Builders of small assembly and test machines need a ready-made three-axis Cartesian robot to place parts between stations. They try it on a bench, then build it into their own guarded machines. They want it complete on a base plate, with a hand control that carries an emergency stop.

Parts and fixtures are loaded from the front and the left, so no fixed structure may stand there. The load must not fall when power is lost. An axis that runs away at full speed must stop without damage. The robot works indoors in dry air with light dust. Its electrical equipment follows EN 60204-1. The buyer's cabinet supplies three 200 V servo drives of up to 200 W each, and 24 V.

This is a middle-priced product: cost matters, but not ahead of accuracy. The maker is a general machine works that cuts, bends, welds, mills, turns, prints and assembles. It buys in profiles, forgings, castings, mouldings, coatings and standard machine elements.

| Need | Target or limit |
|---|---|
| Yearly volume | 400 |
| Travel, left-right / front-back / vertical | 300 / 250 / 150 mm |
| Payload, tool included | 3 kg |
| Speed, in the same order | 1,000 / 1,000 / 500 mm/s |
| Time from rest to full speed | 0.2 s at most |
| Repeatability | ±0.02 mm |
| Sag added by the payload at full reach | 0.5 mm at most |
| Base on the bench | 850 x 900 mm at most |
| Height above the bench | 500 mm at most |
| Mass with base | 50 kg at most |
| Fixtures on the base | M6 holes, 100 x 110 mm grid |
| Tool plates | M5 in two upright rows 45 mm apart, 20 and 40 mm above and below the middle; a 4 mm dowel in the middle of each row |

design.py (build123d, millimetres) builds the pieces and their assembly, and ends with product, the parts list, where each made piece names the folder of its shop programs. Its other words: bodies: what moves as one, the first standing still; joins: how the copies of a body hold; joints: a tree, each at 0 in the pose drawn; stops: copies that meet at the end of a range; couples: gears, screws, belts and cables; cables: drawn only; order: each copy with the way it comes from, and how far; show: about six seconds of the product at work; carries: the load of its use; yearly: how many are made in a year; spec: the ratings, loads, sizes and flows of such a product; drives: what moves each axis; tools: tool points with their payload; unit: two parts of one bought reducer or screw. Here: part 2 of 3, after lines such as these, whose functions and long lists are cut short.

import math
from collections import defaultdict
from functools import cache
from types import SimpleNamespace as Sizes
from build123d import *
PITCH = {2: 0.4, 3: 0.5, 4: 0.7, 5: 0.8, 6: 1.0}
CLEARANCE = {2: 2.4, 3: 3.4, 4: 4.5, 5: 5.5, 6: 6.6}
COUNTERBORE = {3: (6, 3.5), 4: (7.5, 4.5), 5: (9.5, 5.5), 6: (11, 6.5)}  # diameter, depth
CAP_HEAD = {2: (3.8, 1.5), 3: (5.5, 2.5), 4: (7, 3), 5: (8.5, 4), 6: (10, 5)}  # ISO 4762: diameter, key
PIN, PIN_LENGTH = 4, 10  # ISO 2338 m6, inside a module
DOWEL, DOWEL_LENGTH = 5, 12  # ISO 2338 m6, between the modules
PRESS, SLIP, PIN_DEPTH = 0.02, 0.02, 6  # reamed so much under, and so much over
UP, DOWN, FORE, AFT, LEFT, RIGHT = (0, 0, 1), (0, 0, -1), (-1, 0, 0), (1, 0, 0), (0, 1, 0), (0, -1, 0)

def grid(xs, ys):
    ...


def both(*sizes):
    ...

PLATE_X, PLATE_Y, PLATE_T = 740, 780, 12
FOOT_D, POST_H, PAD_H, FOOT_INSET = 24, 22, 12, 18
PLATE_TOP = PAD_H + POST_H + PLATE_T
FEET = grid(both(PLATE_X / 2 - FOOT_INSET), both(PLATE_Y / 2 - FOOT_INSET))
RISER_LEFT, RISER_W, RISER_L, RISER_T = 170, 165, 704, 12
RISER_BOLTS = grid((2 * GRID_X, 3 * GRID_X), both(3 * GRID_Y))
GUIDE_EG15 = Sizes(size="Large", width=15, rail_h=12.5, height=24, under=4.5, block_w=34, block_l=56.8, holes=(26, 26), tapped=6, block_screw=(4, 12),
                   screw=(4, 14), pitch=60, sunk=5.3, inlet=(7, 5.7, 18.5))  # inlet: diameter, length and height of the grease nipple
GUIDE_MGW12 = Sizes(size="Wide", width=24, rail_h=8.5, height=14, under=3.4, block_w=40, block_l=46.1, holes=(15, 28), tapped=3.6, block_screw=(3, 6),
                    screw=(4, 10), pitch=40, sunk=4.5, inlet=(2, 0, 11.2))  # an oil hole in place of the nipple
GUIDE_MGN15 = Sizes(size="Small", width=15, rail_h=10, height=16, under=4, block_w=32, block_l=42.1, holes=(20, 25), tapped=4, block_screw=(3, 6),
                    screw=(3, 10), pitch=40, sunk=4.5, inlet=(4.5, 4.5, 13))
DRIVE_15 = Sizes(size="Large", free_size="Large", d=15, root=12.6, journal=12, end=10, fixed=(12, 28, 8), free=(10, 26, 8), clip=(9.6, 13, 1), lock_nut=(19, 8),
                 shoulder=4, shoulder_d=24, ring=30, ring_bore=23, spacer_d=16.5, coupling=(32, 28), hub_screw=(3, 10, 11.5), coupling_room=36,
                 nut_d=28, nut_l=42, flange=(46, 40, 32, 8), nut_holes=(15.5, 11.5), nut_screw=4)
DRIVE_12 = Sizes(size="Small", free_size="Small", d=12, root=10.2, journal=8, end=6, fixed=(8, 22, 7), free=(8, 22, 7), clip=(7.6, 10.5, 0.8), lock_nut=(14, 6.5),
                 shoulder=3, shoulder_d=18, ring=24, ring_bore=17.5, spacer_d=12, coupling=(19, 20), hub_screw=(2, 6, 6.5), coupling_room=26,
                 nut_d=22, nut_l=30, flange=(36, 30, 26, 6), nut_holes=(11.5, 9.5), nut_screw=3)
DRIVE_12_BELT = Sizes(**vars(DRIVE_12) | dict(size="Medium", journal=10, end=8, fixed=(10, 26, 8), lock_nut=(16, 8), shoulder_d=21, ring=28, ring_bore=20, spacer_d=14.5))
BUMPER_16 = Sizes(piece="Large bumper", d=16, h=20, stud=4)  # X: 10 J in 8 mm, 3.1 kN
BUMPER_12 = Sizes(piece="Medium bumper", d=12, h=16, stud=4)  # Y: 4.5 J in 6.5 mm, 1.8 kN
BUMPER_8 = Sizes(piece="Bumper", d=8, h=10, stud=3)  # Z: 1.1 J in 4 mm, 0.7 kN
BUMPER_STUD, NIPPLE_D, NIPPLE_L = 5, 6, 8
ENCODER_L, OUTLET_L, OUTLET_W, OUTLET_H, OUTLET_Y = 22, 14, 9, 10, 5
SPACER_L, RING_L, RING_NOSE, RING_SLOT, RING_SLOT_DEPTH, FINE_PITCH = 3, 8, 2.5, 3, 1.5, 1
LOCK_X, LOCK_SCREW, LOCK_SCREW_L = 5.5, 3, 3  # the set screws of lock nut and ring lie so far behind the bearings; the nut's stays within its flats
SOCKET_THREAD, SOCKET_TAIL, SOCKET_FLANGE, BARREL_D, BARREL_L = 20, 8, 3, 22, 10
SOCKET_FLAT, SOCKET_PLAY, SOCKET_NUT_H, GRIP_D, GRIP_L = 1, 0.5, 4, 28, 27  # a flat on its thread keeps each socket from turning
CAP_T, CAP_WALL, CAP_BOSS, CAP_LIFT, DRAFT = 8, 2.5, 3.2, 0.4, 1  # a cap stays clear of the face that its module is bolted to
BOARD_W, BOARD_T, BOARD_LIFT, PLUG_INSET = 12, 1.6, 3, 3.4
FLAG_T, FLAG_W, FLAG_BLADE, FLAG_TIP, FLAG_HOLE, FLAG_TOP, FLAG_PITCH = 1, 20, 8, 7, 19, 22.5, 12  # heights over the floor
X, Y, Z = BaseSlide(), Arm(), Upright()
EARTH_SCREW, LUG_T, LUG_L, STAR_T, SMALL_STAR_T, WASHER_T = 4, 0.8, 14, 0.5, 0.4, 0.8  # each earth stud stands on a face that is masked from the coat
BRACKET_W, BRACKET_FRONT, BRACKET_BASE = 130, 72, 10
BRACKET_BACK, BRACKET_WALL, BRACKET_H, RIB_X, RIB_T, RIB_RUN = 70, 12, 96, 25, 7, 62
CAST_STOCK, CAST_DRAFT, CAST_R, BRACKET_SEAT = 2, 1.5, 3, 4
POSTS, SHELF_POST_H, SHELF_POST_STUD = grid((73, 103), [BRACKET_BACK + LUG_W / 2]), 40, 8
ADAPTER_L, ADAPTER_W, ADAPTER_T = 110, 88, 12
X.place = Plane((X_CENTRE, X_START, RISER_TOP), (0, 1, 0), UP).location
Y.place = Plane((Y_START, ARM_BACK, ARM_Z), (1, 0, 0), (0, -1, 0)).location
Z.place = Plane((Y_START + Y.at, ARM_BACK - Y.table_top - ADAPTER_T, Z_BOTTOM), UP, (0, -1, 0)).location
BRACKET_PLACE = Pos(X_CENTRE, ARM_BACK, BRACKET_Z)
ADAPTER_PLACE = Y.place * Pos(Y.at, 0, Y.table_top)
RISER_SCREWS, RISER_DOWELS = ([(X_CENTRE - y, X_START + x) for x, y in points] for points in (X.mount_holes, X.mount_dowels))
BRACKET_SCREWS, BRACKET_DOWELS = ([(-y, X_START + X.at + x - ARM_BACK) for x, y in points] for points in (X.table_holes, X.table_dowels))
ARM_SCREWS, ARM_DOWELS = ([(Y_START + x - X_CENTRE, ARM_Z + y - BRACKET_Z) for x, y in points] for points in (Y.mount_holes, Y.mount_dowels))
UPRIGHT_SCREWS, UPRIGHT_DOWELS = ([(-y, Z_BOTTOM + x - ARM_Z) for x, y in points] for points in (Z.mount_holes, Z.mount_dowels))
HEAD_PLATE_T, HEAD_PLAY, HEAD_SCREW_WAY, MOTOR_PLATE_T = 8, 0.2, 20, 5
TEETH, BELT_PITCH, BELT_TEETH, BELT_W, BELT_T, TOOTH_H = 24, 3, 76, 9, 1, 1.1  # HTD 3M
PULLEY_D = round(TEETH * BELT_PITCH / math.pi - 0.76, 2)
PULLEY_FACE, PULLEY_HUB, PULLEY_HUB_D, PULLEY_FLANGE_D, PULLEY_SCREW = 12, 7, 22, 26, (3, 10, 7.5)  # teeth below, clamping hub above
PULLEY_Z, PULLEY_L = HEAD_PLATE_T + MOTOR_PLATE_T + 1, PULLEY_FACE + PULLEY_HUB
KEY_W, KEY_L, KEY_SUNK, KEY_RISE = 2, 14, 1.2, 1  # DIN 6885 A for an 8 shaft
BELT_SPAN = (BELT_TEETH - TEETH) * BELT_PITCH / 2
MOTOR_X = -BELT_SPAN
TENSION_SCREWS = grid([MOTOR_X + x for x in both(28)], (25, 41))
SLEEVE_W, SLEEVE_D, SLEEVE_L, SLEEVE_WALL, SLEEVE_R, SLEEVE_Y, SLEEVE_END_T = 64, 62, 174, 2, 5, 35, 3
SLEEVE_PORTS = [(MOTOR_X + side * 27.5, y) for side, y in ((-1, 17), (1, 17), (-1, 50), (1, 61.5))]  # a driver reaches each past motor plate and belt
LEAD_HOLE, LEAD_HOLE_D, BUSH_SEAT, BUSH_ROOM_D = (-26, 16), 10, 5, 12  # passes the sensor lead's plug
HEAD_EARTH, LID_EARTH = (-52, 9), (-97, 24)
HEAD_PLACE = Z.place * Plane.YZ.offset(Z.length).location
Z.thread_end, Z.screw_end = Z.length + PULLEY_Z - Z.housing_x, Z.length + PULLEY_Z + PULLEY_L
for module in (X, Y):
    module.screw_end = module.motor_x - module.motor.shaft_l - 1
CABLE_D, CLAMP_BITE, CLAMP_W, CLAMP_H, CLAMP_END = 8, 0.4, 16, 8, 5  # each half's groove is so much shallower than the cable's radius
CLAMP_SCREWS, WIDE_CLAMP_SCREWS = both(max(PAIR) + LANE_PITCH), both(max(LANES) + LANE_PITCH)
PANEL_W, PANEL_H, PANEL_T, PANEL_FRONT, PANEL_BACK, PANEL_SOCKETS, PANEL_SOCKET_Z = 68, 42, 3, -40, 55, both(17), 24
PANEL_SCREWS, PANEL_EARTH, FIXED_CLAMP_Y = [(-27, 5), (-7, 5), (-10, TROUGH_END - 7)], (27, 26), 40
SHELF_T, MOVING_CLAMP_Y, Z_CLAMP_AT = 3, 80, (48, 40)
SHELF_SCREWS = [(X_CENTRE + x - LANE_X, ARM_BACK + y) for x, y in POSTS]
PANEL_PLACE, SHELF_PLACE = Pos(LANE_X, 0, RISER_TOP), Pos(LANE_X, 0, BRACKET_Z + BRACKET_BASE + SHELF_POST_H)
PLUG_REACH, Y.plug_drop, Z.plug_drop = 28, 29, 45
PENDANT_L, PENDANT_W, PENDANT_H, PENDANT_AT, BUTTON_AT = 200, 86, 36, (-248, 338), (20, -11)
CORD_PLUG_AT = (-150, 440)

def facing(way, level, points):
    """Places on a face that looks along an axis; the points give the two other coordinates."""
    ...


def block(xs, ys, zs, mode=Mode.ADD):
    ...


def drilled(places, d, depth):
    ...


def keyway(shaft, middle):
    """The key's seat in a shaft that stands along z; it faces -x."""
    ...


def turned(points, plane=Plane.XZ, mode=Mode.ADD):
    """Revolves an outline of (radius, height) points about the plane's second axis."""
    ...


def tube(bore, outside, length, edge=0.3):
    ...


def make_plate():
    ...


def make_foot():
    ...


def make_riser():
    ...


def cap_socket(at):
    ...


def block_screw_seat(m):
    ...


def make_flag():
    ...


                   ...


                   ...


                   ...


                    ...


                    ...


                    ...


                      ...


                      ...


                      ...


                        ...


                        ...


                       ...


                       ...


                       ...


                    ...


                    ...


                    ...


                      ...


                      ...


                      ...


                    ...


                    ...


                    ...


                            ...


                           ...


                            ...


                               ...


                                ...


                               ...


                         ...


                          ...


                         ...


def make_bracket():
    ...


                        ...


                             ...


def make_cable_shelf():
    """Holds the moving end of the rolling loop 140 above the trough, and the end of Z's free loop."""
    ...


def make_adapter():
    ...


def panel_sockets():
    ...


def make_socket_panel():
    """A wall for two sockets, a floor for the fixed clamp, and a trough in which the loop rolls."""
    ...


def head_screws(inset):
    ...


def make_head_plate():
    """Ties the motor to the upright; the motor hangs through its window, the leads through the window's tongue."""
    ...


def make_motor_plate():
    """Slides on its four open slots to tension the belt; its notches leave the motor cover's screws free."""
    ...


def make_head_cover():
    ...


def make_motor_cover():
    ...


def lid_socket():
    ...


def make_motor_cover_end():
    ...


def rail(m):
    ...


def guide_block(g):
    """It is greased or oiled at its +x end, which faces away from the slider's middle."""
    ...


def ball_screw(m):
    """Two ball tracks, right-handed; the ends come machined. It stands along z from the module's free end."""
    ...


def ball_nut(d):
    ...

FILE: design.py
def raceway(bore, outside, width, play=0):
    """The inner ring's outside, with the groove in which the balls hold the outer ring."""
    r = round(bore + 0.32 * (outside - bore), 1) / 2 + play
    return [(r - sunk, width / 2 + z) for sunk, z in ((0, -1.5), (0.8, -0.6), (0.8, 0.6), (0, 1.5))]


def inner_ring(bore, outside, width):
    race = raceway(bore, outside, width)
    outline = tube(bore, 2 * race[0][0], width, 0.2)
    with BuildPart() as ring:
        turned([*outline[:3], *race, *outline[3:]])
    return ring.part


def outer_ring(bore, outside, width):
    # Balls, cage and seals are drawn as part of this ring
    race = raceway(bore, outside, width, 0.05)
    r, lip, s = race[0][0], outside / 2 - 2, outside / 2
    with BuildPart() as ring:
        turned([(r, 0.4), (lip, 0.4), (lip, 0), (s - 0.3, 0), (s, 0.3), (s, width - 0.3), (s - 0.3, width), (lip, width), (lip, width - 0.4), (r, width - 0.4), *reversed(race)])
    return ring.part


def hub_screws(d):
    """Where the heads of a coupling's two clamp screws bear, each across its hub's slit."""
    _, length, radius = d.hub_screw
    middle = (d.coupling[1] / 2 - 2) / 2
    return facing(LEFT, 0.4 * length, grid([radius], (middle, d.coupling[1] - middle)))


def coupling(m):
    # Two slit clamping hubs and a steel disc pack, drawn as one solid
    (outside, length), (size, shank, _) = m.drive.coupling, m.drive.hub_screw
    r, hub = outside / 2, length / 2 - 2
    with BuildPart() as clutch:
        turned([(m.drive.end / 2, 0), (r, 0), (r, hub), (r - 2, hub), (r - 2, length - hub), (r, length - hub), (r, length),
                (m.motor.shaft / 2, length), (m.motor.shaft / 2, length / 2), (m.drive.end / 2, length / 2)])
        for zs in ((0, hub + 1), (length - hub - 1, length)):
            block((0, r), both(0.5), zs, Mode.SUBTRACT)
        drilled([place * Pos(0, 0, r) for place in hub_screws(m.drive)], CAP_HEAD[size][0] + 0.4, r)
        drilled(hub_screws(m.drive), CLEARANCE[size], 0.4 * shank)
        drilled(hub_screws(m.drive), size, outside)
    return clutch.part


def bumper(b):
    r, stud = b.d / 2, b.stud / 2
    with BuildPart() as stop:
        turned([(0, -BUMPER_STUD), (stud, -BUMPER_STUD), (stud, 0), (r, 0), (r, b.h - r / 8), (r - r / 8, b.h), (0, b.h)])
    return stop.part


def foot_pad():
    with BuildPart() as pad:
        turned([(0, -PAD_H), (8, -PAD_H), (11, -4), (11, 0), (3, 0), (3, 9), (0, 9)])
    return pad.part


# ================================================================ bought: motors, belt drive, electrics
def outlets(s):
    """Where the power lead and the encoder lead leave a motor, heading for its back."""
    y = -s.square / 2 - OUTLET_H / 2
    return (OUTLET_Y, y, -20 - OUTLET_L), (-OUTLET_Y, y, ENCODER_L - s.length)


def rotor_outline(s, play=0):
    r, magnets, back = s.shaft / 2 + play, 0.27 * s.square + 6 * play, ENCODER_L - s.length
    points = [(r, -14 + 10 * play), (magnets, -14 + 10 * play), (magnets, back + s.brake + 8 - 10 * play), (r, back + s.brake + 8 - 10 * play)]
    for z in ([back + s.brake / 2] if s.brake else []) + [back - ENCODER_L / 2]:  # brake disc, code disc
        points += [(r, z + 1 + 10 * play), (magnets + 2, z + 1 + 10 * play), (magnets + 2, z - 1 - 10 * play), (r, z - 1 - 10 * play)]
    return [(0, s.shaft_l), (r, s.shaft_l), *points, (r, 5 - s.length - 10 * play), (0, 5 - s.length - 10 * play)]


def motor_case(s):
    corners, back = grid(both(s.circle / 8 ** 0.5), both(s.circle / 8 ** 0.5)), ENCODER_L - s.length
    with BuildPart() as case:
        with BuildSketch():
            RectangleRounded(s.square, s.square, 3)
        extrude(amount=back)
        relief = CAP_HEAD[s.screw][0] + 1 + 0.2 * s.circle / 8 ** 0.5
        with Locations(*((1.1 * x, 1.1 * y, -s.flange) for x, y in corners)):
            Box(relief, relief, s.length, align=(Align.CENTER, Align.CENTER, Align.MAX), mode=Mode.SUBTRACT)
        turned([(0, s.pilot_h), (s.pilot / 2 - 0.3, s.pilot_h), (s.pilot / 2 - 0.01, s.pilot_h - 0.3), (s.pilot / 2 - 0.01, 0), (0, 0)])
        turned([(0, back), (s.square / 2 - 2, back), (s.square / 2 - 2, 2 - s.length), (s.square / 2 - 4, -s.length), (0, -s.length)])
        for x, y, z in outlets(s):
            block((x - OUTLET_W / 2, x + OUTLET_W / 2), (y - OUTLET_H / 2, y + OUTLET_H / 2), (z, z + OUTLET_L))
        drilled(facing(UP, 0, corners), CLEARANCE[s.screw], s.flange)
        turned(rotor_outline(s, 0.05), mode=Mode.SUBTRACT)
    return case.part


def motor_rotor(s):
    with BuildPart() as rotor:
        turned(rotor_outline(s))
        if s.brake:
            keyway(s.shaft, s.shaft_l - PULLEY_L / 2)
    return rotor.part


def pulley_screw():
    """Where the head of a pulley's clamp screw bears, across the slit of its hub."""
    _, length, radius = PULLEY_SCREW
    return facing(LEFT, 0.4 * length, [(radius, PULLEY_FACE + PULLEY_HUB / 2)])


def pulley(bore, flanged):
    """Keyed, with a slit clamping hub. Only the motor's pulley has flanges, so that the belt slips on over the other."""
    (size, shank, _), r = PULLEY_SCREW, PULLEY_HUB_D / 2
    with BuildPart() as wheel:
        with BuildSketch():
            Circle(PULLEY_D / 2)
            with PolarLocations(PULLEY_D / 2 - 0.25, TEETH):
                Circle(0.9, mode=Mode.SUBTRACT)
        extrude(amount=PULLEY_FACE)
        turned([(0, PULLEY_FACE), (r, PULLEY_FACE), (r, PULLEY_L), (0, PULLEY_L)])
        if flanged:
            with Locations((0, 0, 0.5), (0, 0, PULLEY_FACE - 0.5)):
                Cylinder(PULLEY_FLANGE_D / 2, 1)
        drilled(facing(DOWN, 0, [(0, 0)]), bore, PULLEY_L)
        block((-bore / 2 - KEY_RISE, 0), both(KEY_W / 2), (0, PULLEY_L), Mode.SUBTRACT)
        block((0, r), both(0.5), (PULLEY_FACE, PULLEY_L), Mode.SUBTRACT)
        block((0, r), both(r), (PULLEY_FACE, PULLEY_FACE + 0.4), Mode.SUBTRACT)
        drilled([place * Pos(0, 0, r) for place in pulley_screw()], CAP_HEAD[size][0] + 0.3, r)
        drilled(pulley_screw(), CLEARANCE[size], 0.4 * shank)
        drilled(pulley_screw(), size, 2 * r)
    return wheel.part


def shaft_key():
    with BuildPart() as key:
        with BuildSketch(Plane.YZ):
            SlotOverall(KEY_L, KEY_W, rotation=90)
        extrude(amount=-KEY_W)
    return key.part


def belt():
    # Its teeth stand on the free runs only
    with BuildPart() as band:
        with BuildSketch():
            SlotCenterToCenter(BELT_SPAN, PULLEY_D + 2 * BELT_T)
            SlotCenterToCenter(BELT_SPAN, PULLEY_D, mode=Mode.SUBTRACT)
            with GridLocations(BELT_PITCH, PULLEY_D - 0.4, int(BELT_SPAN / BELT_PITCH) - 4, 2):
                Circle(TOOTH_H - 0.2)
        extrude(amount=BELT_W)
    return band.part


def cable_bush():
    """Slit, so that it goes round the lead once the plug has passed the hole."""
    r, bore, barb = LEAD_HOLE_D / 2, 2.5, 0.4
    with BuildPart() as bush:
        turned([(bore, -HEAD_PLATE_T), (r - 2 * barb, -HEAD_PLATE_T), (r + barb, -BUSH_SEAT), (r, -BUSH_SEAT), (r, 0), (r + 1, 0), (r + 1, 1), (bore, 1)])
        block((0, r + 1), both(0.1), (-HEAD_PLATE_T, 1), Mode.SUBTRACT)
    return bush.part


def interrupter():
    with BuildPart() as fork:
        block(both(2), both(3), (0, 5))
        block(both(2), both(1.5), (1.5, 5), Mode.SUBTRACT)
    return fork.part


def socket_mouth(top):
    """The hollow for the plug, with a key in the insert."""
    drilled(facing(UP, top, [(0, 0)]), 18, 7)
    block(both(1), (7.5, 9.5), (top - 7, top))
    with Locations((0, 0, top - 7)), PolarLocations(5.5, 8):
        Cylinder(0.6, 5, align=(Align.CENTER, Align.CENTER, Align.MIN))


def socket():
    """Goes in from outside: M20 x 1.5 with a flat through the wall, M22 x 1 for the plug's ring."""
    r, top = SOCKET_THREAD / 2, SOCKET_FLANGE + BARREL_L
    with BuildPart() as shell:
        turned([(0, -SOCKET_TAIL), (r, -SOCKET_TAIL), (r, 0), (13.5, 0), (13.5, SOCKET_FLANGE), (BARREL_D / 2, SOCKET_FLANGE), (BARREL_D / 2, top), (0, top)])
        block(both(r), (r - SOCKET_FLAT, r), (-SOCKET_TAIL, 0), Mode.SUBTRACT)
        socket_mouth(top)
    return shell.part


def base_socket():
    """Goes in from behind, wired: its M22 x 1 barrel with a flat takes the nut and the plug's ring, and its twin-hole grip two cables."""
    r, grip, top, flange = BARREL_D / 2, GRIP_D / 2, SOCKET_NUT_H + BARREL_L, -PANEL_T - SOCKET_FLANGE
    with BuildPart() as shell:
        turned([(0, -PANEL_T - GRIP_L), (grip - 2, -PANEL_T - GRIP_L), (grip, 2 - PANEL_T - GRIP_L), (grip, flange), (grip + 1, flange), (grip + 1, -PANEL_T),
                (r, -PANEL_T), (r, top), (0, top)])
        block(both(r), (r - SOCKET_FLAT, r), (-PANEL_T, top), Mode.SUBTRACT)
        socket_mouth(top)
    return shell.part


def angled_plug(drop):
    with BuildPart() as plug:
        turned([(BARREL_D / 2, 0), (14.5, 0), (14.5, 12), (12, 12), (12, 14), (13, 14), (13, drop + 15), (0, drop + 15), (0, BARREL_L + 0.6), (BARREL_D / 2, BARREL_L + 0.6)])
        fillet(plug.edges().filter_by(GeomType.CIRCLE).sort_by(Axis.Z)[-1], 5)
        with BuildSketch(Plane.YZ), Locations((0, drop)):
            Circle(12.5)
        extrude(amount=PLUG_REACH)
        with BuildSketch(Plane.YZ.offset(PLUG_REACH - 12)), Locations((0, drop)):
            Circle(14)
        extrude(amount=12)
        chamfer(plug.faces().sort_by(Axis.X)[-1].edges(), 2)
    return plug.part


def pendant():
    with BuildPart() as case:
        with BuildSketch():
            RectangleRounded(PENDANT_L, PENDANT_W, 18)
        extrude(amount=PENDANT_H)
        fillet(case.edges().filter_by(Plane.XY), 6)
        block((50, 82), both(28), (PENDANT_H - 1, PENDANT_H), Mode.SUBTRACT)
        with Locations((-42, 0, PENDANT_H)), GridLocations(15, 15, 6, 4):
            Box(11, 11, 2)
        turned([(0, 0), (7, 0), (5, 14), (0, 14)], Plane((-PENDANT_L / 2, 0, PENDANT_H / 2), LEFT, UP))
    return case.part


def stop_button():
    with BuildPart() as button:
        turned([(0, 0), (12, 0), (12, 6), (14.5, 7), (14.5, 17), (11, 20), (0, 21)])
    return button.part


def cord_plug():
    with BuildPart() as plug:
        block((0, 26), both(14), (0, 15))
        block((26, 40), both(20), (0, 15))
        fillet(plug.edges().filter_by(Axis.Z), 2)
    return plug.part


# ================================================================ bought: fasteners
@cache
def screw(name):
    standard, size = name.split(" M")
    d, length = (int(n) for n in size.split("x"))
    r, shank = d / 2, [(0, -length), (0.38 * d, -length), (d / 2, 0.12 * d - length)]
    head, key = CAP_HEAD[d]
    rim = {"ISO4762": [(r, 0), (head / 2, 0), (head / 2, 0.9 * d), (0.45 * head, d)],
           "ISO7380": [(r, 0), (0.95 * d, 0), (0.95 * d, 0.08 * d), (0.8 * d, 0.33 * d), (0.45 * d, 0.55 * d)],
           "ISO10642": [(r, -0.62 * d), (1.12 * d, 0)],
           "ISO4026": [(r, 0)]}[standard]
    top = rim[-1][1]
    with BuildPart() as bolt:
        turned([*shank, *rim, (0, top)])
        with BuildSketch(Plane.XY.offset(top)):
            RegularPolygon({"ISO4762": key, "ISO4026": r}.get(standard, 2 * d / 3) / 2, 6, major_radius=False)
        extrude(amount=-(0.55 if standard == "ISO4762" else 0.4) * d, mode=Mode.SUBTRACT)
    return bolt.part


def dowel(d, length, diamond=False):
    """A diamond pin is relieved along x where it stands out, and so takes up the pitch error of a pair."""
    with BuildPart() as pin:
        turned([(0, 0), (0.4 * d, 0), (d / 2, d / 10), (d / 2, length - d / 10), (0.4 * d, length), (0, length)])
        if diamond:
            with BuildSketch(Plane.XY.offset(PIN_DEPTH)):
                Circle(d)
                Polygon((0.4 * d, 0), (0, 0.7 * d), (-0.4 * d, 0), (0, -0.7 * d), align=None, mode=Mode.SUBTRACT)
            extrude(amount=length, mode=Mode.SUBTRACT)
    return pin.part


def shelf_post():
    with BuildPart() as post:
        with BuildSketch():
            RegularPolygon(4, 6, major_radius=False)
        extrude(amount=SHELF_POST_H)
        turned([(0, -SHELF_POST_STUD), (2, -SHELF_POST_STUD), (2, 0), (0, 0)])
        drilled(facing(UP, SHELF_POST_H, [(0, 0)]), 4, SHELF_POST_STUD)
    return post.part


def nut(d, across, height):
    with BuildPart() as hexagon:
        with BuildSketch():
            RegularPolygon(across / 2, 6, major_radius=False)
            Circle(d / 2, mode=Mode.SUBTRACT)
        extrude(amount=height)
    return hexagon.part


def lock_nut(d):
    """The support unit's nut; a brass-tipped set screw lies in one corner."""
    across, height = d.lock_nut
    with BuildPart() as hexagon:
        with BuildSketch():
            RegularPolygon(across / 2, 6, major_radius=False, rotation=30)
            Circle(d.journal / 2, mode=Mode.SUBTRACT)
        extrude(amount=height)
        drilled(facing(LEFT, across, [(0, LOCK_X - SPACER_L)]), LOCK_SCREW, across)
    return hexagon.part


def earth_lug():
    with BuildPart() as lug:
        add(washer(4.3, 8, LUG_T))
        block((3, LUG_L), both(1.75), (0, LUG_T))
        block((LUG_L - 6, LUG_L), both(1.75), (0, 3.5))
    return lug.part


def washer(bore, outside, thickness):
    with BuildPart() as disc:
        turned([(bore / 2, 0), (outside / 2, 0), (outside / 2, thickness), (bore / 2, thickness)])
    return disc.part


def circlip(groove, outside, thickness):
    # Its two eyes are left off
    with BuildPart() as clip:
        add(washer(groove, outside, thickness))
        block((0, outside), both(0.5), (0, thickness), Mode.SUBTRACT)
    return clip.part


# ================================================================ where each copy goes, in the order of assembly
PLACES, BODIES, JOINS, FASTENERS = defaultdict(list), defaultdict(list), [], {}


def fit(piece, link, frame, places=(Location(),), way=UP, travel=40, **more):
    """Places copies of a piece on a link and gives their step; they come from `way`, as the frame has it."""
    names = []
    for place in places:
        PLACES[piece].append(frame * place)
        names.append(f"{piece}-{len(PLACES[piece])}")
    BODIES[link] += names
    return {"put": names, "from": heading(frame, way), "travel": travel, **more}


def fasten(standard, link, frame, places, travel=None):
    """Screws of one size that are driven from the same side."""
    kind, size = standard.split()
    piece = {"ISO4762": "Cap screw", "ISO7380": "Button screw", "ISO10642": "Countersunk screw"}[kind] + " " + size
    FASTENERS[piece] = standard
    return fit(piece, link, frame, places, heading(places[0], UP), travel or int(size.split("x")[1]) + 30)


def pins(piece, link, frame, way, level, points, into):
    """A round and a diamond pin, pressed to the floors of their holes in a face; the diamond's lands stand across the line between them."""
    floors = [place.position - Vector(way) * PIN_DEPTH for place in facing(way, level, points)]
    steps = [fit(name, link, frame, [Plane(at, floors[1] - floors[0], way).location], way, 30) for name, at in zip((piece, "Diamond " + piece.lower()), floors)]
    JOINS.extend([step["put"][0], into, "press"] for step in steps)
    return together(*steps)


def together(*steps):
    return {**steps[0], "put": [name for step in steps for name in step["put"]]}


def aside(name, steps, frame, way, travel):
    return [{"group": name, "steps": steps}, {"put": ["@" + name], "from": heading(frame, way), "travel": travel}]


def point(frame, *at):
    return [round(c, 3) + 0.0 for c in (frame * Pos(*at)).position]


def heading(frame, way):
    return [round(a - b, 3) + 0.0 for a, b in zip(point(frame, *way), point(frame, 0, 0, 0))]


def on_screw(m, x):
    """A place on the ball screw's axis, with z toward the motor end."""
    return Plane.YZ.offset(x).location * Pos(0, m.axis)


def last(piece):
    return f"{piece}-{len(PLACES[piece])}"


def guide_and_screw(m, fixed):
    """Body, guides, sensors, carriage, ball screw and its bearings."""
    n, d, g = m.name, m.drive, m.guide
    base, slider, moving, turning = m.place, m.place * Pos(m.at, 0), f"{m.name} slider", f"{m.name} screw"
    steps = [fit(f"{n} body", fixed, base),
             fit(f"{n} rail", fixed, base, [Pos(m.rail_x, y, m.seat) for y in m.rails], travel=70),
             fasten("ISO4762 M%dx%d" % g.screw, fixed, base, facing(UP, m.seat + g.rail_h - g.sunk, m.rail_screws), 70),
             fit(f"{g.size} guide block", moving, slider, [Pos(x, y, m.seat) * Rot(0, 0, 180 * (x < 0)) for x, y in m.blocks], FORE, m.at + m.slider_l),
             fit("Board spacer", fixed, base, facing(UP, m.floor, m.board_screws), travel=70)]
    board = base * Pos(m.board_x, m.board_y, m.floor + BOARD_LIFT)
    fitted = [fit(f"{n} sensor board", fixed, board), fit("Interrupter", fixed, board, [Pos(x, 0, BOARD_T) for x in m.sensors])]
    JOINS.extend([name, f"{n} sensor board-1", "solder"] for name in fitted[1]["put"])
    # On Z the board goes down beside the blocks, and then under the lip.
    steps += [{"group": f"{n} sensors", "steps": fitted}, {"put": [f"@{n} sensors"], "path": [heading(base, move) for move in ((0, 0, 14), (0, 3.5, 0), (0, 0, 50))[2 * (m is not Z):]]},
              fasten("ISO7380 M3x10", fixed, base, facing(UP, m.floor + BOARD_LIFT + BOARD_T, m.board_screws), 70)]
    steps += aside(f"{n} carriage", [
        fit(f"{n} carriage", moving, slider),
        pins("Pin", moving, slider, UP, m.wing_top, m.wing_pins, f"{n} carriage-1"),
        fit("Flag", moving, slider, [Plane((m.flag_x, m.flag_y, m.floor), AFT, RIGHT).location], RIGHT, 70),
        fasten("ISO7380 M3x6", moving, slider, facing(RIGHT, m.flag_y - FLAG_T, [(m.flag_x + x, m.floor + FLAG_HOLE) for x in both(FLAG_PITCH / 2)]), 70),
    ], base, UP, 80)
    seat, reach, under = base * Pos(m.housing_x, 0), m.length - m.housing_x + 50, COUNTERBORE[m.block_screw][1]
    block_screw = f"ISO4762 M{m.block_screw}x{12 if m is X else 10}"
    # The carriage is pushed against its datum shoulder while its screws are tightened.
    steps += [fasten("ISO4762 M%dx%d" % g.block_screw, moving, slider, facing(UP, block_screw_seat(m), m.block_screws), 60),
              *aside(f"{n} housing", [fit(f"{n} housing", fixed, seat), pins("Pin", fixed, seat, DOWN, m.seat, m.housing_pins, f"{n} housing-1"),
                                      fit(m.bumper.piece, fixed, seat, facing(FORE, 0, m.bumpers), FORE)], base, UP, 80),
              fasten(block_screw, fixed, seat, facing(DOWN, under, m.housing_screws)),
              together(fit(f"{n} ball screw", turning, base, [on_screw(m, 0)], FORE, m.length + 10),
                       fit(f"{n} ball nut", moving, slider, [on_screw(m, -m.nut_x) * Rot(0, 180, 0)]))]
    for x in (d.shoulder, d.shoulder + d.fixed[2]):
        steps.append(together(fit(f"{d.size} fixed bearing inner", turning, seat, [on_screw(m, x)], AFT, reach), fit(f"{d.size} fixed bearing outer", fixed, seat, [on_screw(m, x)])))
    locking = lambda link, d: fit("Locking screw", link, seat, facing(UP, m.axis + d / 2 + LOCK_SCREW_L, [(m.bearings_end + LOCK_X, 0)]))
    steps += [fit(f"{d.size} spacer", turning, seat, [on_screw(m, m.bearings_end)], AFT, reach),
              *aside(f"{n} lock nut", [fit(f"{d.size} lock nut", turning, seat, [on_screw(m, m.bearings_end + SPACER_L)]), locking(turning, d.journal)], seat, AFT, reach),
              fit(f"{d.size} bearing ring", fixed, seat, [on_screw(m, m.bearings_end)], AFT, reach), locking(fixed, d.ring),
              # The nut's screws are tightened from the open free end, with the slider run up to the fixed bearings.
              fasten(f"ISO4762 M{d.nut_screw}x{4 * d.nut_screw}", moving, slider, facing(FORE, -m.nut_x - d.flange[3], m.nut_screws), m.at),
              {"group": f"{n} end block", "steps": [fit(f"{g.size} end block", fixed, base), pins("Pin", fixed, base, DOWN, m.seat, m.end_pins, f"{g.size} end block-1"),
                                                    fit(m.bumper.piece, fixed, base, facing(AFT, m.end_l, m.bumpers), AFT)]},
              {"put": [f"@{n} end block"], "path": [heading(base, move) for move in ((0, 0, PIN_LENGTH - PIN_DEPTH + 0.2), (-60, 0, 0))]},
              fasten(block_screw, fixed, base, facing(DOWN, under, m.end_screws)),
              together(fit(f"{d.free_size} free bearing inner", turning, base, [on_screw(m, m.free_x)], FORE), fit(f"{d.free_size} free bearing outer", fixed, base, [on_screw(m, m.free_x)])),
              fit(f"{d.free_size} clip", turning, base, [on_screw(m, m.free_x - d.clip[2])], FORE)]
    JOINS.append([last(f"{d.free_size} clip"), f"{n} ball screw-1", "snap"])
    return steps


def earth_stud(link, frame):
    """The lug lies on bare metal at the frame's origin, and points along its x."""
    return [fit("Earth lug", link, frame, travel=70), fit("Toothed washer", link, frame, [Pos(0, 0, LUG_T)], travel=70),
            fasten(f"ISO4762 M{EARTH_SCREW}x8", link, frame, [Pos(0, 0, LUG_T + STAR_T)], 70)]


def motor_in_line(m, fixed):
    """The motor's plugs face one side of the channel, where a finger reaches them until the cover goes on."""
    n, reach = m.name, m.length - m.housing_x + 40
    m.motor_place, m.earth_place = m.place * Plane((m.motor_x, 0, m.axis), DOWN, FORE).location, m.place * Pos(*m.earth, m.floor) * Rot(0, 0, 180)
    JOINS.extend([f"{n} coupling-1", f"{n} {shaft}-1", "clamp"] for shaft in ("ball screw", "rotor"))
    hubs = m.place * on_screw(m, m.screw_end + 0.5 - m.drive.coupling[1] / 2)
    return [*earth_stud(fixed, m.earth_place),
            fit(f"{n} coupling", f"{n} screw", hubs, travel=reach),
            together(fit(f"{n} motor", fixed, m.motor_place, way=DOWN, travel=reach), fit(f"{n} rotor", f"{n} screw", m.motor_place)),
            fasten("ISO4762 M5x14" if m is X else "ISO4762 M4x12", fixed, m.motor_place, facing(DOWN, -m.motor.flange, m.motor_screws), reach),
            fasten("ISO4762 M%dx%d" % m.drive.hub_screw[:2], f"{n} screw", hubs, hub_screws(m.drive), 50)]


def socket_in(link, frame, wall, piece="Socket"):
    """A socket in the wall whose outer face is the frame's z = 0."""
    return [fit(piece, link, frame, travel=50), fit("Socket nut", link, frame, facing(DOWN, -wall, [(0, 0)]), DOWN, 50)]


def motor_folded(fixed):
    head, sleeve = HEAD_PLACE, HEAD_PLACE * Pos(0, 0, -SLEEVE_L)
    lid, deck = sleeve * Pos(0, 0, -SLEEVE_END_T), HEAD_PLATE_T + MOTOR_PLATE_T
    Z.motor_place, Z.socket_place = head * Pos(MOTOR_X, Z.axis, HEAD_PLATE_T), lid * lid_socket()
    Z.earth_place, Z.lid_earth_place = head * Pos(*HEAD_EARTH, HEAD_PLATE_T) * Rot(0, 0, 180), sleeve * Pos(*LID_EARTH) * Rot(0, 0, 90)
    steps = [fit("Head plate", fixed, head),
             fasten("ISO4762 M3x16", fixed, head, facing(UP, HEAD_PLATE_T, Z.ports)),
             fit("Cable bush", fixed, head, facing(UP, HEAD_PLATE_T, [LEAD_HOLE]))]
    JOINS.append(["Cable bush-1", "Head plate-1", "snap"])
    steps += aside("Z motor", [together(fit("Z motor", fixed, Z.motor_place), fit("Z rotor", "Z rotor", Z.motor_place)),
                               fit("Motor plate", fixed, head, [Pos(0, 0, HEAD_PLATE_T)]),
                               fasten("ISO4762 M4x10", fixed, Z.motor_place, facing(DOWN, -Z.motor.flange, Z.motor_screws), 140)], head, UP, 150)
    steps.append(fit("Washer", fixed, head, facing(UP, deck, TENSION_SCREWS)))
    # The screw's pulley stands on its shoulder; the motor's is flush with the end of its shaft.
    for piece, link, x, shaft in (("Screw pulley", "Z screw", 0, "Z ball screw-1"), ("Motor pulley", "Z rotor", MOTOR_X, "Z rotor-1")):
        hub = head * Pos(x, Z.axis, PULLEY_Z)
        steps += [fit("Key", link, hub, [Pos(KEY_SUNK - Z.drive.end / 2, 0, PULLEY_L / 2)], FORE, 20), fit(piece, link, hub),
                  fasten("ISO4762 M%dx%d" % PULLEY_SCREW[:2], link, hub, pulley_screw())]
        JOINS.append([f"{piece}-1", shaft, "clamp"])
    # The endless belt is slipped over the pulleys with the motor pushed in, and tensioned to 45 N a strand before the four screws are tightened
    steps += [{"put": fit("Belt", fixed, head, [Pos(MOTOR_X / 2, Z.axis, PULLEY_Z + (PULLEY_FACE - BELT_W) / 2)])["put"], "in_place": "wound"},
              fasten("ISO4762 M4x12", fixed, head, facing(UP, deck + WASHER_T, TENSION_SCREWS)), *earth_stud(fixed, Z.earth_place)]
    # The motor is plugged in the open; then its cover slides up over it, and the leads' loops fold into the room under the motor.
    stud = Z.lid_earth_place
    steps += aside("Z motor cover", [
        fit("Motor cover end", fixed, lid), *socket_in(fixed, Z.socket_place, SLEEVE_END_T),
        fit("Earth lug", fixed, stud), fit("Toothed washer", fixed, stud, [Pos(0, 0, LUG_T)]),
        fasten(f"ISO7380 M{EARTH_SCREW}x10", fixed, stud, facing(DOWN, -SLEEVE_END_T, [(0, 0)])), fit("Nut", fixed, stud, [Pos(0, 0, LUG_T + STAR_T)]),
        fit("Motor cover", fixed, sleeve), fit("Small toothed washer", fixed, lid, facing(DOWN, 0, SLEEVE_PORTS), DOWN),
        fasten("ISO7380 M3x10", fixed, lid, facing(DOWN, -SMALL_STAR_T, SLEEVE_PORTS))], head, DOWN, 120)
    heads = head_screws(0.02)
    return steps + [fasten("ISO4762 M3x12", fixed, head, facing(UP, HEAD_PLATE_T - COUNTERBORE[3][1], SLEEVE_PORTS)), fit("Head cover", fixed, head, travel=50),
                    fasten("ISO7380 M3x8", fixed, head, heads[:2]), fasten("ISO7380 M3x8", fixed, head, heads[2:])]


def closing(m, fixed):
    """Cover, table and caps."""
    n, slider, moving = m.name, m.place * Pos(m.at, 0), f"{m.name} slider"
    cap_screws, free_end = facing(UP, CAP_T, m.ports + m.cover_ports), m.place * Plane((0, 0, 0), RIGHT, FORE).location
    steps = [fit(f"{n} end cap", fixed, free_end), fasten("ISO7380 M3x16", fixed, free_end, cap_screws[:len(m.ports)])]
    if m is not Z:
        motor_end = m.place * Plane.YZ.offset(m.length).location
        m.socket_place = motor_end * cap_socket(m.socket)
        steps += aside(f"{n} socket", [fit(f"{n} motor cap", fixed, motor_end), *socket_in(fixed, m.socket_place, CAP_WALL, "X socket" if m is X else "Socket")], motor_end, UP, 40)
        steps.append(fasten("ISO7380 M3x16", fixed, motor_end, cap_screws[:len(m.ports)]))
    steps.append(fit(f"{n} cover", fixed, m.place))
    if m.cover_ports:
        steps += [fasten("ISO7380 M3x16", fixed, end, cap_screws[len(m.ports):]) for end in (free_end, motor_end)]
    else:
        steps.append(fasten("ISO7380 M3x8", fixed, m.place, facing(UP, m.height, m.cover_screws)))
    return steps + [fit(f"{n} table", moving, slider, [Pos(0, 0, m.wing_top)]),
                    fasten(f"ISO4762 M{m.wing_screw}x12", moving, slider, facing(UP, m.table_top - COUNTERBORE[m.wing_screw][1], m.wing_screws))]


def clamp(piece, screws, link, frame):
    """Two halves, drawn down on their cables."""
    return [fit(piece, link, frame), fit(piece, link, frame, [Pos(0, 0, 2 * CLAMP_H) * Rot(180, 0, 0)]),
            fit("Washer", link, frame, facing(UP, 2 * CLAMP_H, grid(screws, [0]))),
            fasten("ISO4762 M4x20", link, frame, facing(UP, 2 * CLAMP_H + WASHER_T, grid(screws, [0])))]


PANEL_EARTH_PLACE = PANEL_PLACE * Pos(*PANEL_EARTH, PANEL_T) * Rot(0, 0, -90)


def cable_way():
    """Socket panel, shelf, plugs and clamps."""
    # The sockets go into the panel on the bench, where a spanner reaches their nuts.
    panel = [fit("Socket panel", "frame", PANEL_PLACE)]
    for place in panel_sockets():
        panel += [fit("Base socket", "frame", PANEL_PLACE * place, way=DOWN, travel=25), fit("Panel nut", "frame", PANEL_PLACE * place)]
    steps = [*aside("socket panel", panel, PANEL_PLACE, AFT, 40), fit("Toothed washer", "frame", PANEL_PLACE, facing(UP, PANEL_T, PANEL_SCREWS)),
             fasten("ISO4762 M4x10", "frame", PANEL_PLACE, facing(UP, PANEL_T + STAR_T, PANEL_SCREWS)), *earth_stud("frame", PANEL_EARTH_PLACE)]
    return [*steps, *clamp("Wide cable clamp", WIDE_CLAMP_SCREWS, "frame", PANEL_PLACE * Pos(0, FIXED_CLAMP_Y, PANEL_T)),
            fit("Shelf post", "X slider", BRACKET_PLACE, facing(UP, BRACKET_BASE, POSTS)), fit("Cable shelf", "X slider", SHELF_PLACE),
            fasten("ISO7380 M4x10", "X slider", SHELF_PLACE, facing(UP, SHELF_T, SHELF_SCREWS)),
            *(fit(f"{m.name} plug", link, m.socket_place, [Pos(0, 0, SOCKET_FLANGE)], travel=20) for m, link in ((Y, "X slider"), (Z, "Y slider"))),
            *clamp("Wide cable clamp", WIDE_CLAMP_SCREWS, "X slider", SHELF_PLACE * Pos(0, MOVING_CLAMP_Y, SHELF_T)),
            *clamp("Cable clamp", CLAMP_SCREWS, "X slider", SHELF_PLACE * Pos(*Z_CLAMP_AT, SHELF_T) * Rot(0, 0, 90))]


def assemble():
    world, riser = Location(), Pos(0, 0, PLATE_TOP)
    order = [fit("Foot pad", "frame", world, facing(UP, PAD_H, FEET)), fit("Foot", "frame", world, facing(UP, PAD_H, FEET)),
             fit("Plate", "frame", Pos(0, 0, PLATE_TOP - PLATE_T)), fasten("ISO10642 M6x20", "frame", world, facing(UP, PLATE_TOP, FEET))]
    order += aside("X module", [*guide_and_screw(X, "frame"), *motor_in_line(X, "frame"), *closing(X, "frame"),
                                *aside("riser", [fit("Riser", "frame", riser), pins("Dowel", "frame", riser, UP, RISER_T, RISER_DOWELS, "Riser-1")], riser, DOWN, 40),
                                fasten("ISO4762 M6x14", "frame", riser, facing(DOWN, COUNTERBORE[6][1], RISER_SCREWS))], world, UP, 60)
    order += [fasten("ISO4762 M6x16", "frame", riser, facing(UP, RISER_T - COUNTERBORE[6][1], RISER_BOLTS)),
              *aside("bracket", [fit("Bracket", "X slider", BRACKET_PLACE), pins("Dowel", "X slider", BRACKET_PLACE, DOWN, 0, BRACKET_DOWELS, "Bracket-1"),
                                 pins("Dowel", "X slider", BRACKET_PLACE, RIGHT, 0, ARM_DOWELS, "Bracket-1")], world, UP, 40),
              fasten("ISO4762 M6x12", "X slider", BRACKET_PLACE, facing(UP, BRACKET_SEAT, BRACKET_SCREWS))]
    order += aside("Y module", [*guide_and_screw(Y, "X slider"), *motor_in_line(Y, "X slider"), *closing(Y, "X slider")], world, RIGHT, 100)
    order.append(fasten("ISO4762 M5x20", "X slider", BRACKET_PLACE, facing(LEFT, BRACKET_WALL, ARM_SCREWS), 100))
    order += aside("Z module", [*guide_and_screw(Z, "Y slider"), *motor_folded("Y slider"), *closing(Z, "Y slider"),
                                *aside("adapter", [fit("Adapter", "Y slider", ADAPTER_PLACE), pins("Dowel", "Y slider", ADAPTER_PLACE, DOWN, 0, Y.table_dowels, "Adapter-1"),
                                                   pins("Dowel", "Y slider", ADAPTER_PLACE, UP, ADAPTER_T, UPRIGHT_DOWELS, "Adapter-1")], ADAPTER_PLACE, DOWN, 40),
                                fasten("ISO4762 M5x14", "Y slider", ADAPTER_PLACE, facing(DOWN, COUNTERBORE[5][1], UPRIGHT_SCREWS))], world, RIGHT, 60)
    order += [fasten("ISO4762 M5x14", "Y slider", ADAPTER_PLACE, facing(UP, ADAPTER_T - COUNTERBORE[5][1], Y.table_holes), 100), *cable_way()]
    lying = Pos(*PENDANT_AT, PLATE_TOP)
    JOINS.append(["Pendant-1", "Plate-1", "rests"])
    return order + [together(fit("Pendant", "frame", lying), fit("Stop button", "frame", lying, [Pos(*BUTTON_AT, PENDANT_H)])), fit("Pendant plug", "frame", Pos(*CORD_PLUG_AT))]


ORDER = assemble()


def copies(piece, shape=None):
    shape = shape or screw(FASTENERS[piece])
    return [place * shape for place in PLACES[piece]]

if __name__ == "__main__":
    assembly = Compound(children=[
        *copies("Plate", make_plate()),  # Plate
        *copies("Foot", make_foot()),  # Foot
        *copies("Riser", make_riser()),  # Riser
        *copies("X body", make_x_body()),  # X body
        *copies("X cover", make_x_cover()),  # X cover
        *copies("X end cap", make_x_end_cap()),  # X end cap
        *copies("X motor cap", make_x_motor_cap()),  # X motor cap
        *copies("X carriage", make_x_carriage()),  # X carriage
        *copies("X table", make_x_table()),  # X table
        *copies("X housing", make_x_housing()),  # X housing
        *copies("X sensor board", make_x_board()),  # X sensor board
        *copies("Y body", make_y_body()),  # Y body
        *copies("Y cover", make_y_cover()),  # Y cover
        *copies("Y end cap", make_y_end_cap()),  # Y end cap
        *copies("Y motor cap", make_y_motor_cap()),  # Y motor cap
        *copies("Y carriage", make_y_carriage()),  # Y carriage
        *copies("Y table", make_y_table()),  # Y table
        *copies("Y housing", make_y_housing()),  # Y housing
        *copies("Y sensor board", make_y_board()),  # Y sensor board
        *copies("Z body", make_z_body()),  # Z body
        *copies("Z cover", make_z_cover()),  # Z cover
        *copies("Z end cap", make_z_end_cap()),  # Z end cap
        *copies("Z carriage", make_z_carriage()),  # Z carriage
        *copies("Z table", make_z_table()),  # Z table
        *copies("Z housing", make_z_housing()),  # Z housing
        *copies("Z sensor board", make_z_board()),  # Z sensor board
        *copies("Large end block", make_large_end_block()),  # Large end block
        *copies("Wide end block", make_wide_end_block()),  # Wide end block
        *copies("Small end block", make_small_end_block()),  # Small end block
        *copies("Large bearing ring", make_large_bearing_ring()),  # Large bearing ring
        *copies("Medium bearing ring", make_medium_bearing_ring()),  # Medium bearing ring
        *copies("Small bearing ring", make_small_bearing_ring()),  # Small bearing ring
        *copies("Large spacer", make_large_spacer()),  # Large spacer
        *copies("Medium spacer", make_medium_spacer()),  # Medium spacer
        *copies("Small spacer", make_small_spacer()),  # Small spacer
        *copies("Flag", make_flag()),  # Flag
        *copies("Bracket", make_bracket()),  # Bracket
        *copies("Cable clamp", make_cable_clamp()),  # Cable clamp
        *copies("Wide cable clamp", make_wide_cable_clamp()),  # Wide cable clamp
        *copies("Cable shelf", make_cable_shelf()),  # Cable shelf
        *copies("Adapter", make_adapter()),  # Adapter
        *copies("Socket panel", make_socket_panel()),  # Socket panel
        *copies("Head plate", make_head_plate()),  # Head plate
        *copies("Motor plate", make_motor_plate()),  # Motor plate
        *copies("Head cover", make_head_cover()),  # Head cover
        *copies("Motor cover", make_motor_cover()),  # Motor cover
        *copies("Motor cover end", make_motor_cover_end()),  # Motor cover end
        *copies("X rail", rail(X)),  # X rail
        *copies("X ball screw", ball_screw(X)),  # X ball screw
        *copies("X ball nut", ball_nut(X.drive)),  # X ball nut
        *copies("X motor", motor_case(X.motor)),  # X motor
        *copies("X rotor", motor_rotor(X.motor)),  # X rotor
        *copies("X coupling", coupling(X)),  # X coupling
        *copies("Y rail", rail(Y)),  # Y rail
        *copies("Y ball screw", ball_screw(Y)),  # Y ball screw
        *copies("Y ball nut", ball_nut(Y.drive)),  # Y ball nut
        *copies("Y motor", motor_case(Y.motor)),  # Y motor
        *copies("Y rotor", motor_rotor(Y.motor)),  # Y rotor
        *copies("Y coupling", coupling(Y)),  # Y coupling
        *copies("Z rail", rail(Z)),  # Z rail
        *copies("Z ball screw", ball_screw(Z)),  # Z ball screw
        *copies("Z ball nut", ball_nut(Z.drive)),  # Z ball nut
        *copies("Z motor", motor_case(Z.motor)),  # Z motor
        *copies("Z rotor", motor_rotor(Z.motor)),  # Z rotor
        *copies("Large guide block", guide_block(GUIDE_EG15)),  # Large guide block
        *copies("Large fixed bearing inner", inner_ring(*DRIVE_15.fixed)),  # Large fixed bearing inner
        *copies("Large fixed bearing outer", outer_ring(*DRIVE_15.fixed)),  # Large fixed bearing outer
        *copies("Large free bearing inner", inner_ring(*DRIVE_15.free)),  # Large free bearing inner
        *copies("Large free bearing outer", outer_ring(*DRIVE_15.free)),  # Large free bearing outer
        *copies("Large lock nut", lock_nut(DRIVE_15)),  # Large lock nut
        *copies("Large clip", circlip(*DRIVE_15.clip)),  # Large clip
        *copies("Wide guide block", guide_block(GUIDE_MGW12)),  # Wide guide block
        *copies("Medium fixed bearing inner", inner_ring(*DRIVE_12_BELT.fixed)),  # Medium fixed bearing inner
        *copies("Medium fixed bearing outer", outer_ring(*DRIVE_12_BELT.fixed)),  # Medium fixed bearing outer
        *copies("Medium lock nut", lock_nut(DRIVE_12_BELT)),  # Medium lock nut
        *copies("Small guide block", guide_block(GUIDE_MGN15)),  # Small guide block
        *copies("Small fixed bearing inner", inner_ring(*DRIVE_12.fixed)),  # Small fixed bearing inner
        *copies("Small fixed bearing outer", outer_ring(*DRIVE_12.fixed)),  # Small fixed bearing outer
        *copies("Small free bearing inner", inner_ring(*DRIVE_12.free)),  # Small free bearing inner
        *copies("Small free bearing outer", outer_ring(*DRIVE_12.free)),  # Small free bearing outer
        *copies("Small lock nut", lock_nut(DRIVE_12)),  # Small lock nut
        *copies("Small clip", circlip(*DRIVE_12.clip)),  # Small clip
        *copies("Screw pulley", pulley(Z.drive.end, False)),  # Screw pulley
        *copies("Motor pulley", pulley(Z.motor.shaft, True)),  # Motor pulley
        *copies("Key", shaft_key()),  # Key
        *copies("Belt", belt()),  # Belt
        *copies("Large bumper", bumper(BUMPER_16)),  # Large bumper
        *copies("Medium bumper", bumper(BUMPER_12)),  # Medium bumper
        *copies("Bumper", bumper(BUMPER_8)),  # Bumper
        *copies("Foot pad", foot_pad()),  # Foot pad
        *copies("Interrupter", interrupter()),  # Interrupter
        *copies("Board spacer", washer(3.2, 6, BOARD_LIFT)),  # Board spacer
        *copies("Cable bush", cable_bush()),  # Cable bush
        *copies("Socket", socket()),  # Socket
        *copies("X socket", socket()),  # X socket
        *copies("Base socket", base_socket()),  # Base socket
        *copies("Socket nut", nut(SOCKET_THREAD, 24, SOCKET_NUT_H)),  # Socket nut
        *copies("Panel nut", nut(BARREL_D, 27, SOCKET_NUT_H)),  # Panel nut
        *copies("Shelf post", shelf_post()),  # Shelf post
        *copies("Y plug", angled_plug(Y.plug_drop)),  # Y plug
        *copies("Z plug", angled_plug(Z.plug_drop)),  # Z plug
        *copies("Pendant", pendant()),  # Pendant
        *copies("Stop button", stop_button()),  # Stop button
        *copies("Pendant plug", cord_plug()),  # Pendant plug
        *copies("Pin", dowel(PIN, PIN_LENGTH)),  # Pin
        *copies("Diamond pin", dowel(PIN, PIN_LENGTH, True)),  # Diamond pin
        *copies("Dowel", dowel(DOWEL, DOWEL_LENGTH)),  # Dowel
        *copies("Diamond dowel", dowel(DOWEL, DOWEL_LENGTH, True)),  # Diamond dowel
        *copies("Nut", nut(EARTH_SCREW, 7, 3.2)),  # Nut
        *copies("Washer", washer(4.3, 9, WASHER_T)),  # Washer
        *copies("Toothed washer", washer(4.3, 8, STAR_T)),  # Toothed washer
        *copies("Small toothed washer", washer(3.2, 6, SMALL_STAR_T)),  # Small toothed washer
        *copies("Earth lug", earth_lug()),  # Earth lug
        *copies("Locking screw", screw(f"ISO4026 M{LOCK_SCREW}x{LOCK_SCREW_L}")),  # Locking screw
        *copies("Button screw M3x6"),  # Button screw M3x6
        *copies("Button screw M3x8"),  # Button screw M3x8
        *copies("Button screw M3x10"),  # Button screw M3x10
        *copies("Button screw M3x16"),  # Button screw M3x16
        *copies("Button screw M4x10"),  # Button screw M4x10
        *copies("Cap screw M2x6"),  # Cap screw M2x6
        *copies("Cap screw M3x10"),  # Cap screw M3x10
        *copies("Cap screw M3x6"),  # Cap screw M3x6
        *copies("Cap screw M3x12"),  # Cap screw M3x12
        *copies("Cap screw M3x16"),  # Cap screw M3x16
        *copies("Cap screw M4x8"),  # Cap screw M4x8
        *copies("Cap screw M4x10"),  # Cap screw M4x10
        *copies("Cap screw M4x12"),  # Cap screw M4x12
        *copies("Cap screw M4x14"),  # Cap screw M4x14
        *copies("Cap screw M4x16"),  # Cap screw M4x16
        *copies("Cap screw M4x20"),  # Cap screw M4x20
        *copies("Cap screw M5x12"),  # Cap screw M5x12
        *copies("Cap screw M5x14"),  # Cap screw M5x14
        *copies("Cap screw M5x20"),  # Cap screw M5x20
        *copies("Cap screw M6x12"),  # Cap screw M6x12
        *copies("Cap screw M6x14"),  # Cap screw M6x14
        *copies("Cap screw M6x16"),  # Cap screw M6x16
        *copies("Countersunk screw M6x20"),  # Countersunk screw M6x20
    ])


# ================================================================ the product
SILVER, CREAM, LILAC = "#e9e8e2 anodised aluminium", "#e4e0d2 paint", "#d6d4e2 plastic"


def made(names, material, finish, **more):
    return {name: {"folder": name.lower().replace("sensor ", "").replace(" ", "_"), "material": material, "finish": finish, **more} for name in names}


def thread(male, d, pitch, start, end):
    start, end = ([0, 0, at] if isinstance(at, (int, float)) else list(at) for at in (start, end))
    return {"male": male, "d": d, "pitch": pitch, "from": start, "to": end}


def each(*kinds):
    return [f"{m.name} {kind}" for m in (X, Y, Z) for kind in kinds if f"{m.name} {kind}" in PLACES]


def bought(name, finish, material, grams=None, *threads):
    return {"bought": name, "finish": finish, "material": material, **({"grams": grams} if grams else {}), **({"threads": list(threads)} if threads else {})}


def clamp_taps(places, screw):
    """The threads beyond a hub's slit."""
    size, shank, _ = screw
    return [thread(False, size, PITCH[size], point(place, 0, 0, -0.4 * shank - 0.5), point(place, 0, 0, -shank - 1)) for place in places]


PIECES = {
    **made(["Plate"], "aluminium 6061-T6", "#cfcfbd anodised aluminium"),
    **made(["Foot", "Riser", "Adapter", "Head plate", "Motor plate", "Large end block", "Wide end block", "Small end block", *each("carriage", "table")], "aluminium 6061-T6", SILVER),
    **made(each("body", "cover"), "aluminium 6063-T6", SILVER),
    **made(["Head cover", *each("end cap", "motor cap")], "ABS", LILAC),
    **made(["Bracket"], "aluminium A356", CREAM),
    **made(["Motor cover"], "aluminium 6063-T6", CREAM),
    **made(["Motor cover end"], "aluminium 5052-H32", CREAM),
    **made(["Flag"], "steel DC01", "zinc steel"),
    **made(["Socket panel", "Cable shelf"], "structural steel S355", "zinc steel"),
    **made(["Cable clamp", "Wide cable clamp"], "acetal (POM)", "black plastic"),
    **made(["Large spacer", "Medium spacer", "Small spacer"], "free-cutting steel 11SMnPb30", "blackened steel"),
    **made(each("sensor board"), "FR4", "green"),
    **{piece: {"bought": standard, "finish": "blackened steel" if "Button" in piece else "zinc steel"} for piece, standard in FASTENERS.items()},
    "Pin": {"bought": f"ISO2338 {PIN}x{PIN_LENGTH}"},
    "Dowel": {"bought": f"ISO2338 {DOWEL}x{DOWEL_LENGTH}"},
    "Diamond pin": bought(f"diamond locating pin {PIN} m6 x {PIN_LENGTH}, hardened and ground", "steel", "steel"),
    "Diamond dowel": bought(f"diamond locating pin {DOWEL} m6 x {DOWEL_LENGTH}, hardened and ground", "steel", "steel"),
    "Key": bought(f"parallel key DIN 6885 A {KEY_W} x {KEY_W} x {KEY_L}", "steel", "steel"),
    "Washer": {"bought": "ISO7089 M4"},
    "Nut": {"bought": f"ISO4032 M{EARTH_SCREW}"},
    "Shelf post": bought(f"hexagon spacer M4 x {SHELF_POST_H}, male and female, 8 across flats", "zinc steel", "steel", None,
                         thread(True, 4, PITCH[4], 0, -SHELF_POST_STUD), thread(False, 4, PITCH[4], SHELF_POST_H, SHELF_POST_H - SHELF_POST_STUD)),
    "Toothed washer": bought("serrated lock washer DIN 6798 A 4.3", "zinc steel", "steel"),  # drawn pressed flat
    "Small toothed washer": bought("serrated lock washer DIN 6798 A 3.2", "zinc steel", "steel"),
    "Earth lug": bought("ring terminal DIN 46234 4-1", "tin", "copper"),
    "Locking screw": bought(f"set screw M{LOCK_SCREW} x {LOCK_SCREW_L} with brass tip", "blackened steel", "steel", None, thread(True, LOCK_SCREW, PITCH[LOCK_SCREW], 0, -LOCK_SCREW_L)),
    **{piece: bought(f"timing pulley HTD 3M, 24 teeth, {kind}, clamping hub, bore 8 with keyway", "aluminium", "aluminium", grams, *clamp_taps(pulley_screw(), PULLEY_SCREW))
       for piece, kind, grams in (("Screw pulley", "no flanges", 16), ("Motor pulley", "flanged", 17))},
    "Belt": bought("toothed belt HTD 228-3M-9", "black rubber", "rubber CR", 5),
    **{b.piece: bought(f"urethane bumper {b.d} x {b.h}, 80 Shore A, with M{b.stud} stud", "#b5651d rubber", "rubber", grams, thread(True, b.stud, PITCH[b.stud], 0, -BUMPER_STUD))
       for b, grams in ((BUMPER_16, 7), (BUMPER_12, 4), (BUMPER_8, 1))},
    "Foot pad": bought("rubber foot 22 x 12 with M6 stud", "black rubber", "rubber", 9, thread(True, 6, 1, 0, 9)),
    "Interrupter": bought("slotted photo-interrupter EE-SX1330, 3 mm gap", "black plastic", "PBT", 0.2),
    "Cable bush": bought(f"slit and barbed rubber cable bush, bore 5, for a {LEAD_HOLE_D} hole", "black rubber", "rubber"),
    "Board spacer": bought("nylon spacer 6 x 3.2 x 3", "white plastic", "PA6"),
    "Socket": bought("keyed round socket, 4 power and 15 signal contacts, 250 V 8 A", "black plastic", "PA6", 18,
                     thread(True, SOCKET_THREAD, 1.5, 0, -SOCKET_TAIL), thread(True, BARREL_D, 1, SOCKET_FLANGE, SOCKET_FLANGE + BARREL_L)),
    "X socket": bought("keyed round socket, 4 power and 15 signal contacts, 250 V 8 A", "black plastic", "PA6", 18,
                       thread(True, SOCKET_THREAD, 1.5, 0, -SOCKET_TAIL)),  # takes the plug of the cabinet's cable
    "Base socket": bought("keyed round socket, rear mounting, with twin-hole cable grip 2 x 8, 4 power and 15 signal contacts, 250 V 8 A", "black plastic", "PA6", 32,
                          thread(True, BARREL_D, 1, -PANEL_T, SOCKET_NUT_H + BARREL_L)),
    "Socket nut": bought("brass lock nut M20 x 1.5, 24 across flats", "nickel", "brass", 6, thread(False, SOCKET_THREAD, 1.5, 0, SOCKET_NUT_H)),
    "Panel nut": bought("brass lock nut M22 x 1, 27 across flats", "nickel", "brass", 8, thread(False, BARREL_D, 1, 0, SOCKET_NUT_H)),
    **{piece: bought(f"keyed angled plug, {shell} shell with cable grip, 4 power and 15 signal contacts, 250 V 8 A", "black plastic", "PA6", grams, thread(False, BARREL_D, 1, 0, BARREL_L + 0.6))
       for piece, shell, grams in (("Y plug", "short", 38), ("Z plug", "long", 45))},
    "Pendant": bought("teach pendant with emergency stop, 24 V", "#efe8c8 plastic", "ABS", 420),
    "Pendant plug": bought("keyed 15-way plug of the pendant's cord", "grey plastic", "ABS", 25),
    "Stop button": bought("teach pendant with emergency stop, 24 V", "#e0141e plastic", "ABS", 20),
}
for m, guide, runner, fixed, free, (rail_grams, block_grams, screw_grams, nut_grams, motor_grams, rotor_grams) in (
        (X, "EGR15U", "EGH15CA", "7001", "6000", (510, 150, 570, 190, 720, 180)),
        (Y, "MGWR12", "MGW12C", "708", "608", (620, 71, 370, 80, 330, 70)),
        (Z, "MGNR15", "MGN15C", "7000", "608", (280, 59, 255, 80, 590, 110))):
    d, g, watts = m.drive, m.guide, 200 if m is X else 100
    screw_name = f"ball screw {d.d} x {m.lead} C7 with flanged nut and grease nipple, nut and ends to the buyer's drawing"
    motor_name = f"AC servo motor 200 V {watts} W, 3000 rpm, with keyed plugs, 17-bit encoder" + ", keyway and 24 V brake" * (m is Z)
    ring_thread = thread(False, d.ring, FINE_PITCH, (m.bearings_end + 2, 0, m.axis), (m.bearings_end + RING_L + 1, 0, m.axis))
    taps = [thread(False, g.block_screw[0], PITCH[g.block_screw[0]], (x, y, g.height), (x, y, g.height - g.tapped)) for x, y in grid(both(g.holes[0] / 2), both(g.holes[1] / 2))]
    PIECES |= made([f"{m.name} housing"], "aluminium 6061-T6", SILVER, threads=[ring_thread])
    PIECES |= made([f"{d.size} bearing ring"], "free-cutting steel 11SMnPb30", "blackened steel", threads=[thread(True, d.ring, FINE_PITCH, RING_NOSE + 1, RING_L)])
    PIECES |= {
        f"{m.name} rail": bought(f"linear guide rail {guide} x {m.rail_l:g}, hardened and ground", "steel", "steel", rail_grams),
        f"{g.size} guide block": bought(f"linear guide block {runner}, preloaded, with wipers and " + ("grease nipple" if g.inlet[1] else "oil hole"), "steel", "steel", block_grams, *taps),
        f"{m.name} ball screw": bought(screw_name, "steel", "steel", screw_grams, thread(True, d.journal, FINE_PITCH, m.housing_x + m.bearings_end + 1, m.housing_x + m.thread_end)),
        f"{m.name} ball nut": bought(screw_name, "steel", "steel", nut_grams),
        f"{d.size} lock nut": bought(f"ball screw support lock nut M{d.journal} x {FINE_PITCH}, {d.lock_nut[0]} across flats, with set screw hole", "blackened steel", "steel", None,
                                     thread(False, d.journal, FINE_PITCH, 0, d.lock_nut[1]),
                                     thread(False, LOCK_SCREW, PITCH[LOCK_SCREW], *((0, r, LOCK_X - SPACER_L) for r in (d.journal / 2, 0.55 * d.lock_nut[0])))),
        f"{d.free_size} clip": bought(f"circlip DIN 471 {d.free[0]} x {d.clip[2]}", "blackened steel", "spring steel") | {"flexible": True},
        f"{m.name} motor": bought(motor_name, "black paint", "aluminium", motor_grams),
        f"{m.name} rotor": bought(motor_name, "steel", "steel", rotor_grams)}
    for ring in ("inner", "outer"):
        PIECES[f"{d.size} fixed bearing {ring}"] = bought(f"angular contact ball bearing {fixed}-2RZ, matched, sealed and greased for life", "steel", "steel")
        PIECES[f"{d.free_size} free bearing {ring}"] = bought(f"deep groove ball bearing {free}-2RS, sealed", "steel", "steel")
    if m is not Z:
        PIECES[f"{m.name} coupling"] = bought(f"disc coupling {d.coupling[0]} x {d.coupling[1]} with clamping hubs, bores {d.end} and {m.motor.shaft}", "aluminium", "aluminium",
                                              48 if m is X else 12, *clamp_taps(hub_screws(d), d.hub_screw))


def cable(d, finish, *stops):
    """Each stop is (link, frame, point, direction)."""
    return {"d": d, "finish": finish, "through": [[link, point(frame, *at), heading(frame, way)] for link, frame, at, way in stops]}


def laid(*runs):
    """The stops of a cable that goes straight from point to point, and rounds each corner. A run is (link, frame, radius, points)."""
    corners = [(link, (frame * Pos(*at)).position, radius) for link, frame, radius, points in runs for at in points]
    ways = [(b - a).normalized() for (_, a, _), (_, b, _) in zip(corners, corners[1:])]
    stops = []
    for (link, at, radius), before, after in zip(corners, ways[:1] + ways, ways + ways[-1:]):
        half, bend = math.radians(before.get_angle(after)) / 2, [(at, before)]
        if half > 0.01:
            reach, inward = radius * math.tan(half), (after - before).normalized() * radius * (1 / math.cos(half) - 1)
            bend = [(at - before * reach, before), *[(at + inward, (before + after).normalized())] * (half > 0.4), (at + after * reach, after)]
        stops += [(link, Location(), tuple(p), tuple(way)) for p, way in bend if not stops or math.dist(stops[-1][2], tuple(p)) > 1]
    return stops


def earth_wire(link, lug, frame, corners):
    return cable(2.3, "#a4c61e plastic", *laid((link, lug, 0, [(LUG_L, 0, 1.75)]), (link, frame, 7, corners)))


def inner_leads(m, link, frame, power, encoder, sensors, earth):
    """From the motor's two plugs, the sensor board's plug and the earth stud to the back of the module's socket, by the corners given."""
    starts = [(m.motor_place, at) for at in outlets(m.motor)] + [(m.place, (m.board_x + m.board_l, m.board_y, m.floor + BOARD_LIFT + BOARD_T + 2))]
    return [*(cable(d, finish, *laid((link, place, 0, [at]), (link, frame, 3 * d, corners)))
              for d, finish, (place, at), corners in zip((5, 4.5, 3.5), ("black rubber", "grey plastic", "blue plastic"), starts, (power, encoder, sensors))),
            earth_wire(link, m.earth_place, frame, earth)]


def service_loop(start, behind, y, turn, high, low):
    """Across behind the motor, and forward and back along its other side: 130 of slack, so that the cap can be drawn off with the motor plugged."""
    return [(behind, *start), (behind, y, high), (turn, y, high), (turn, y, low)]


def coil(down, out, end):
    """One turn under the Z motor: 110 of slack, so that its cover can be drawn down past the plugs."""
    return [(down, 17, -139), (down, 51, -139), (down, 51, -105), (out, 17, -105), (out, 17, -141), (*end, -162), (*end, Z_SOCKET)]
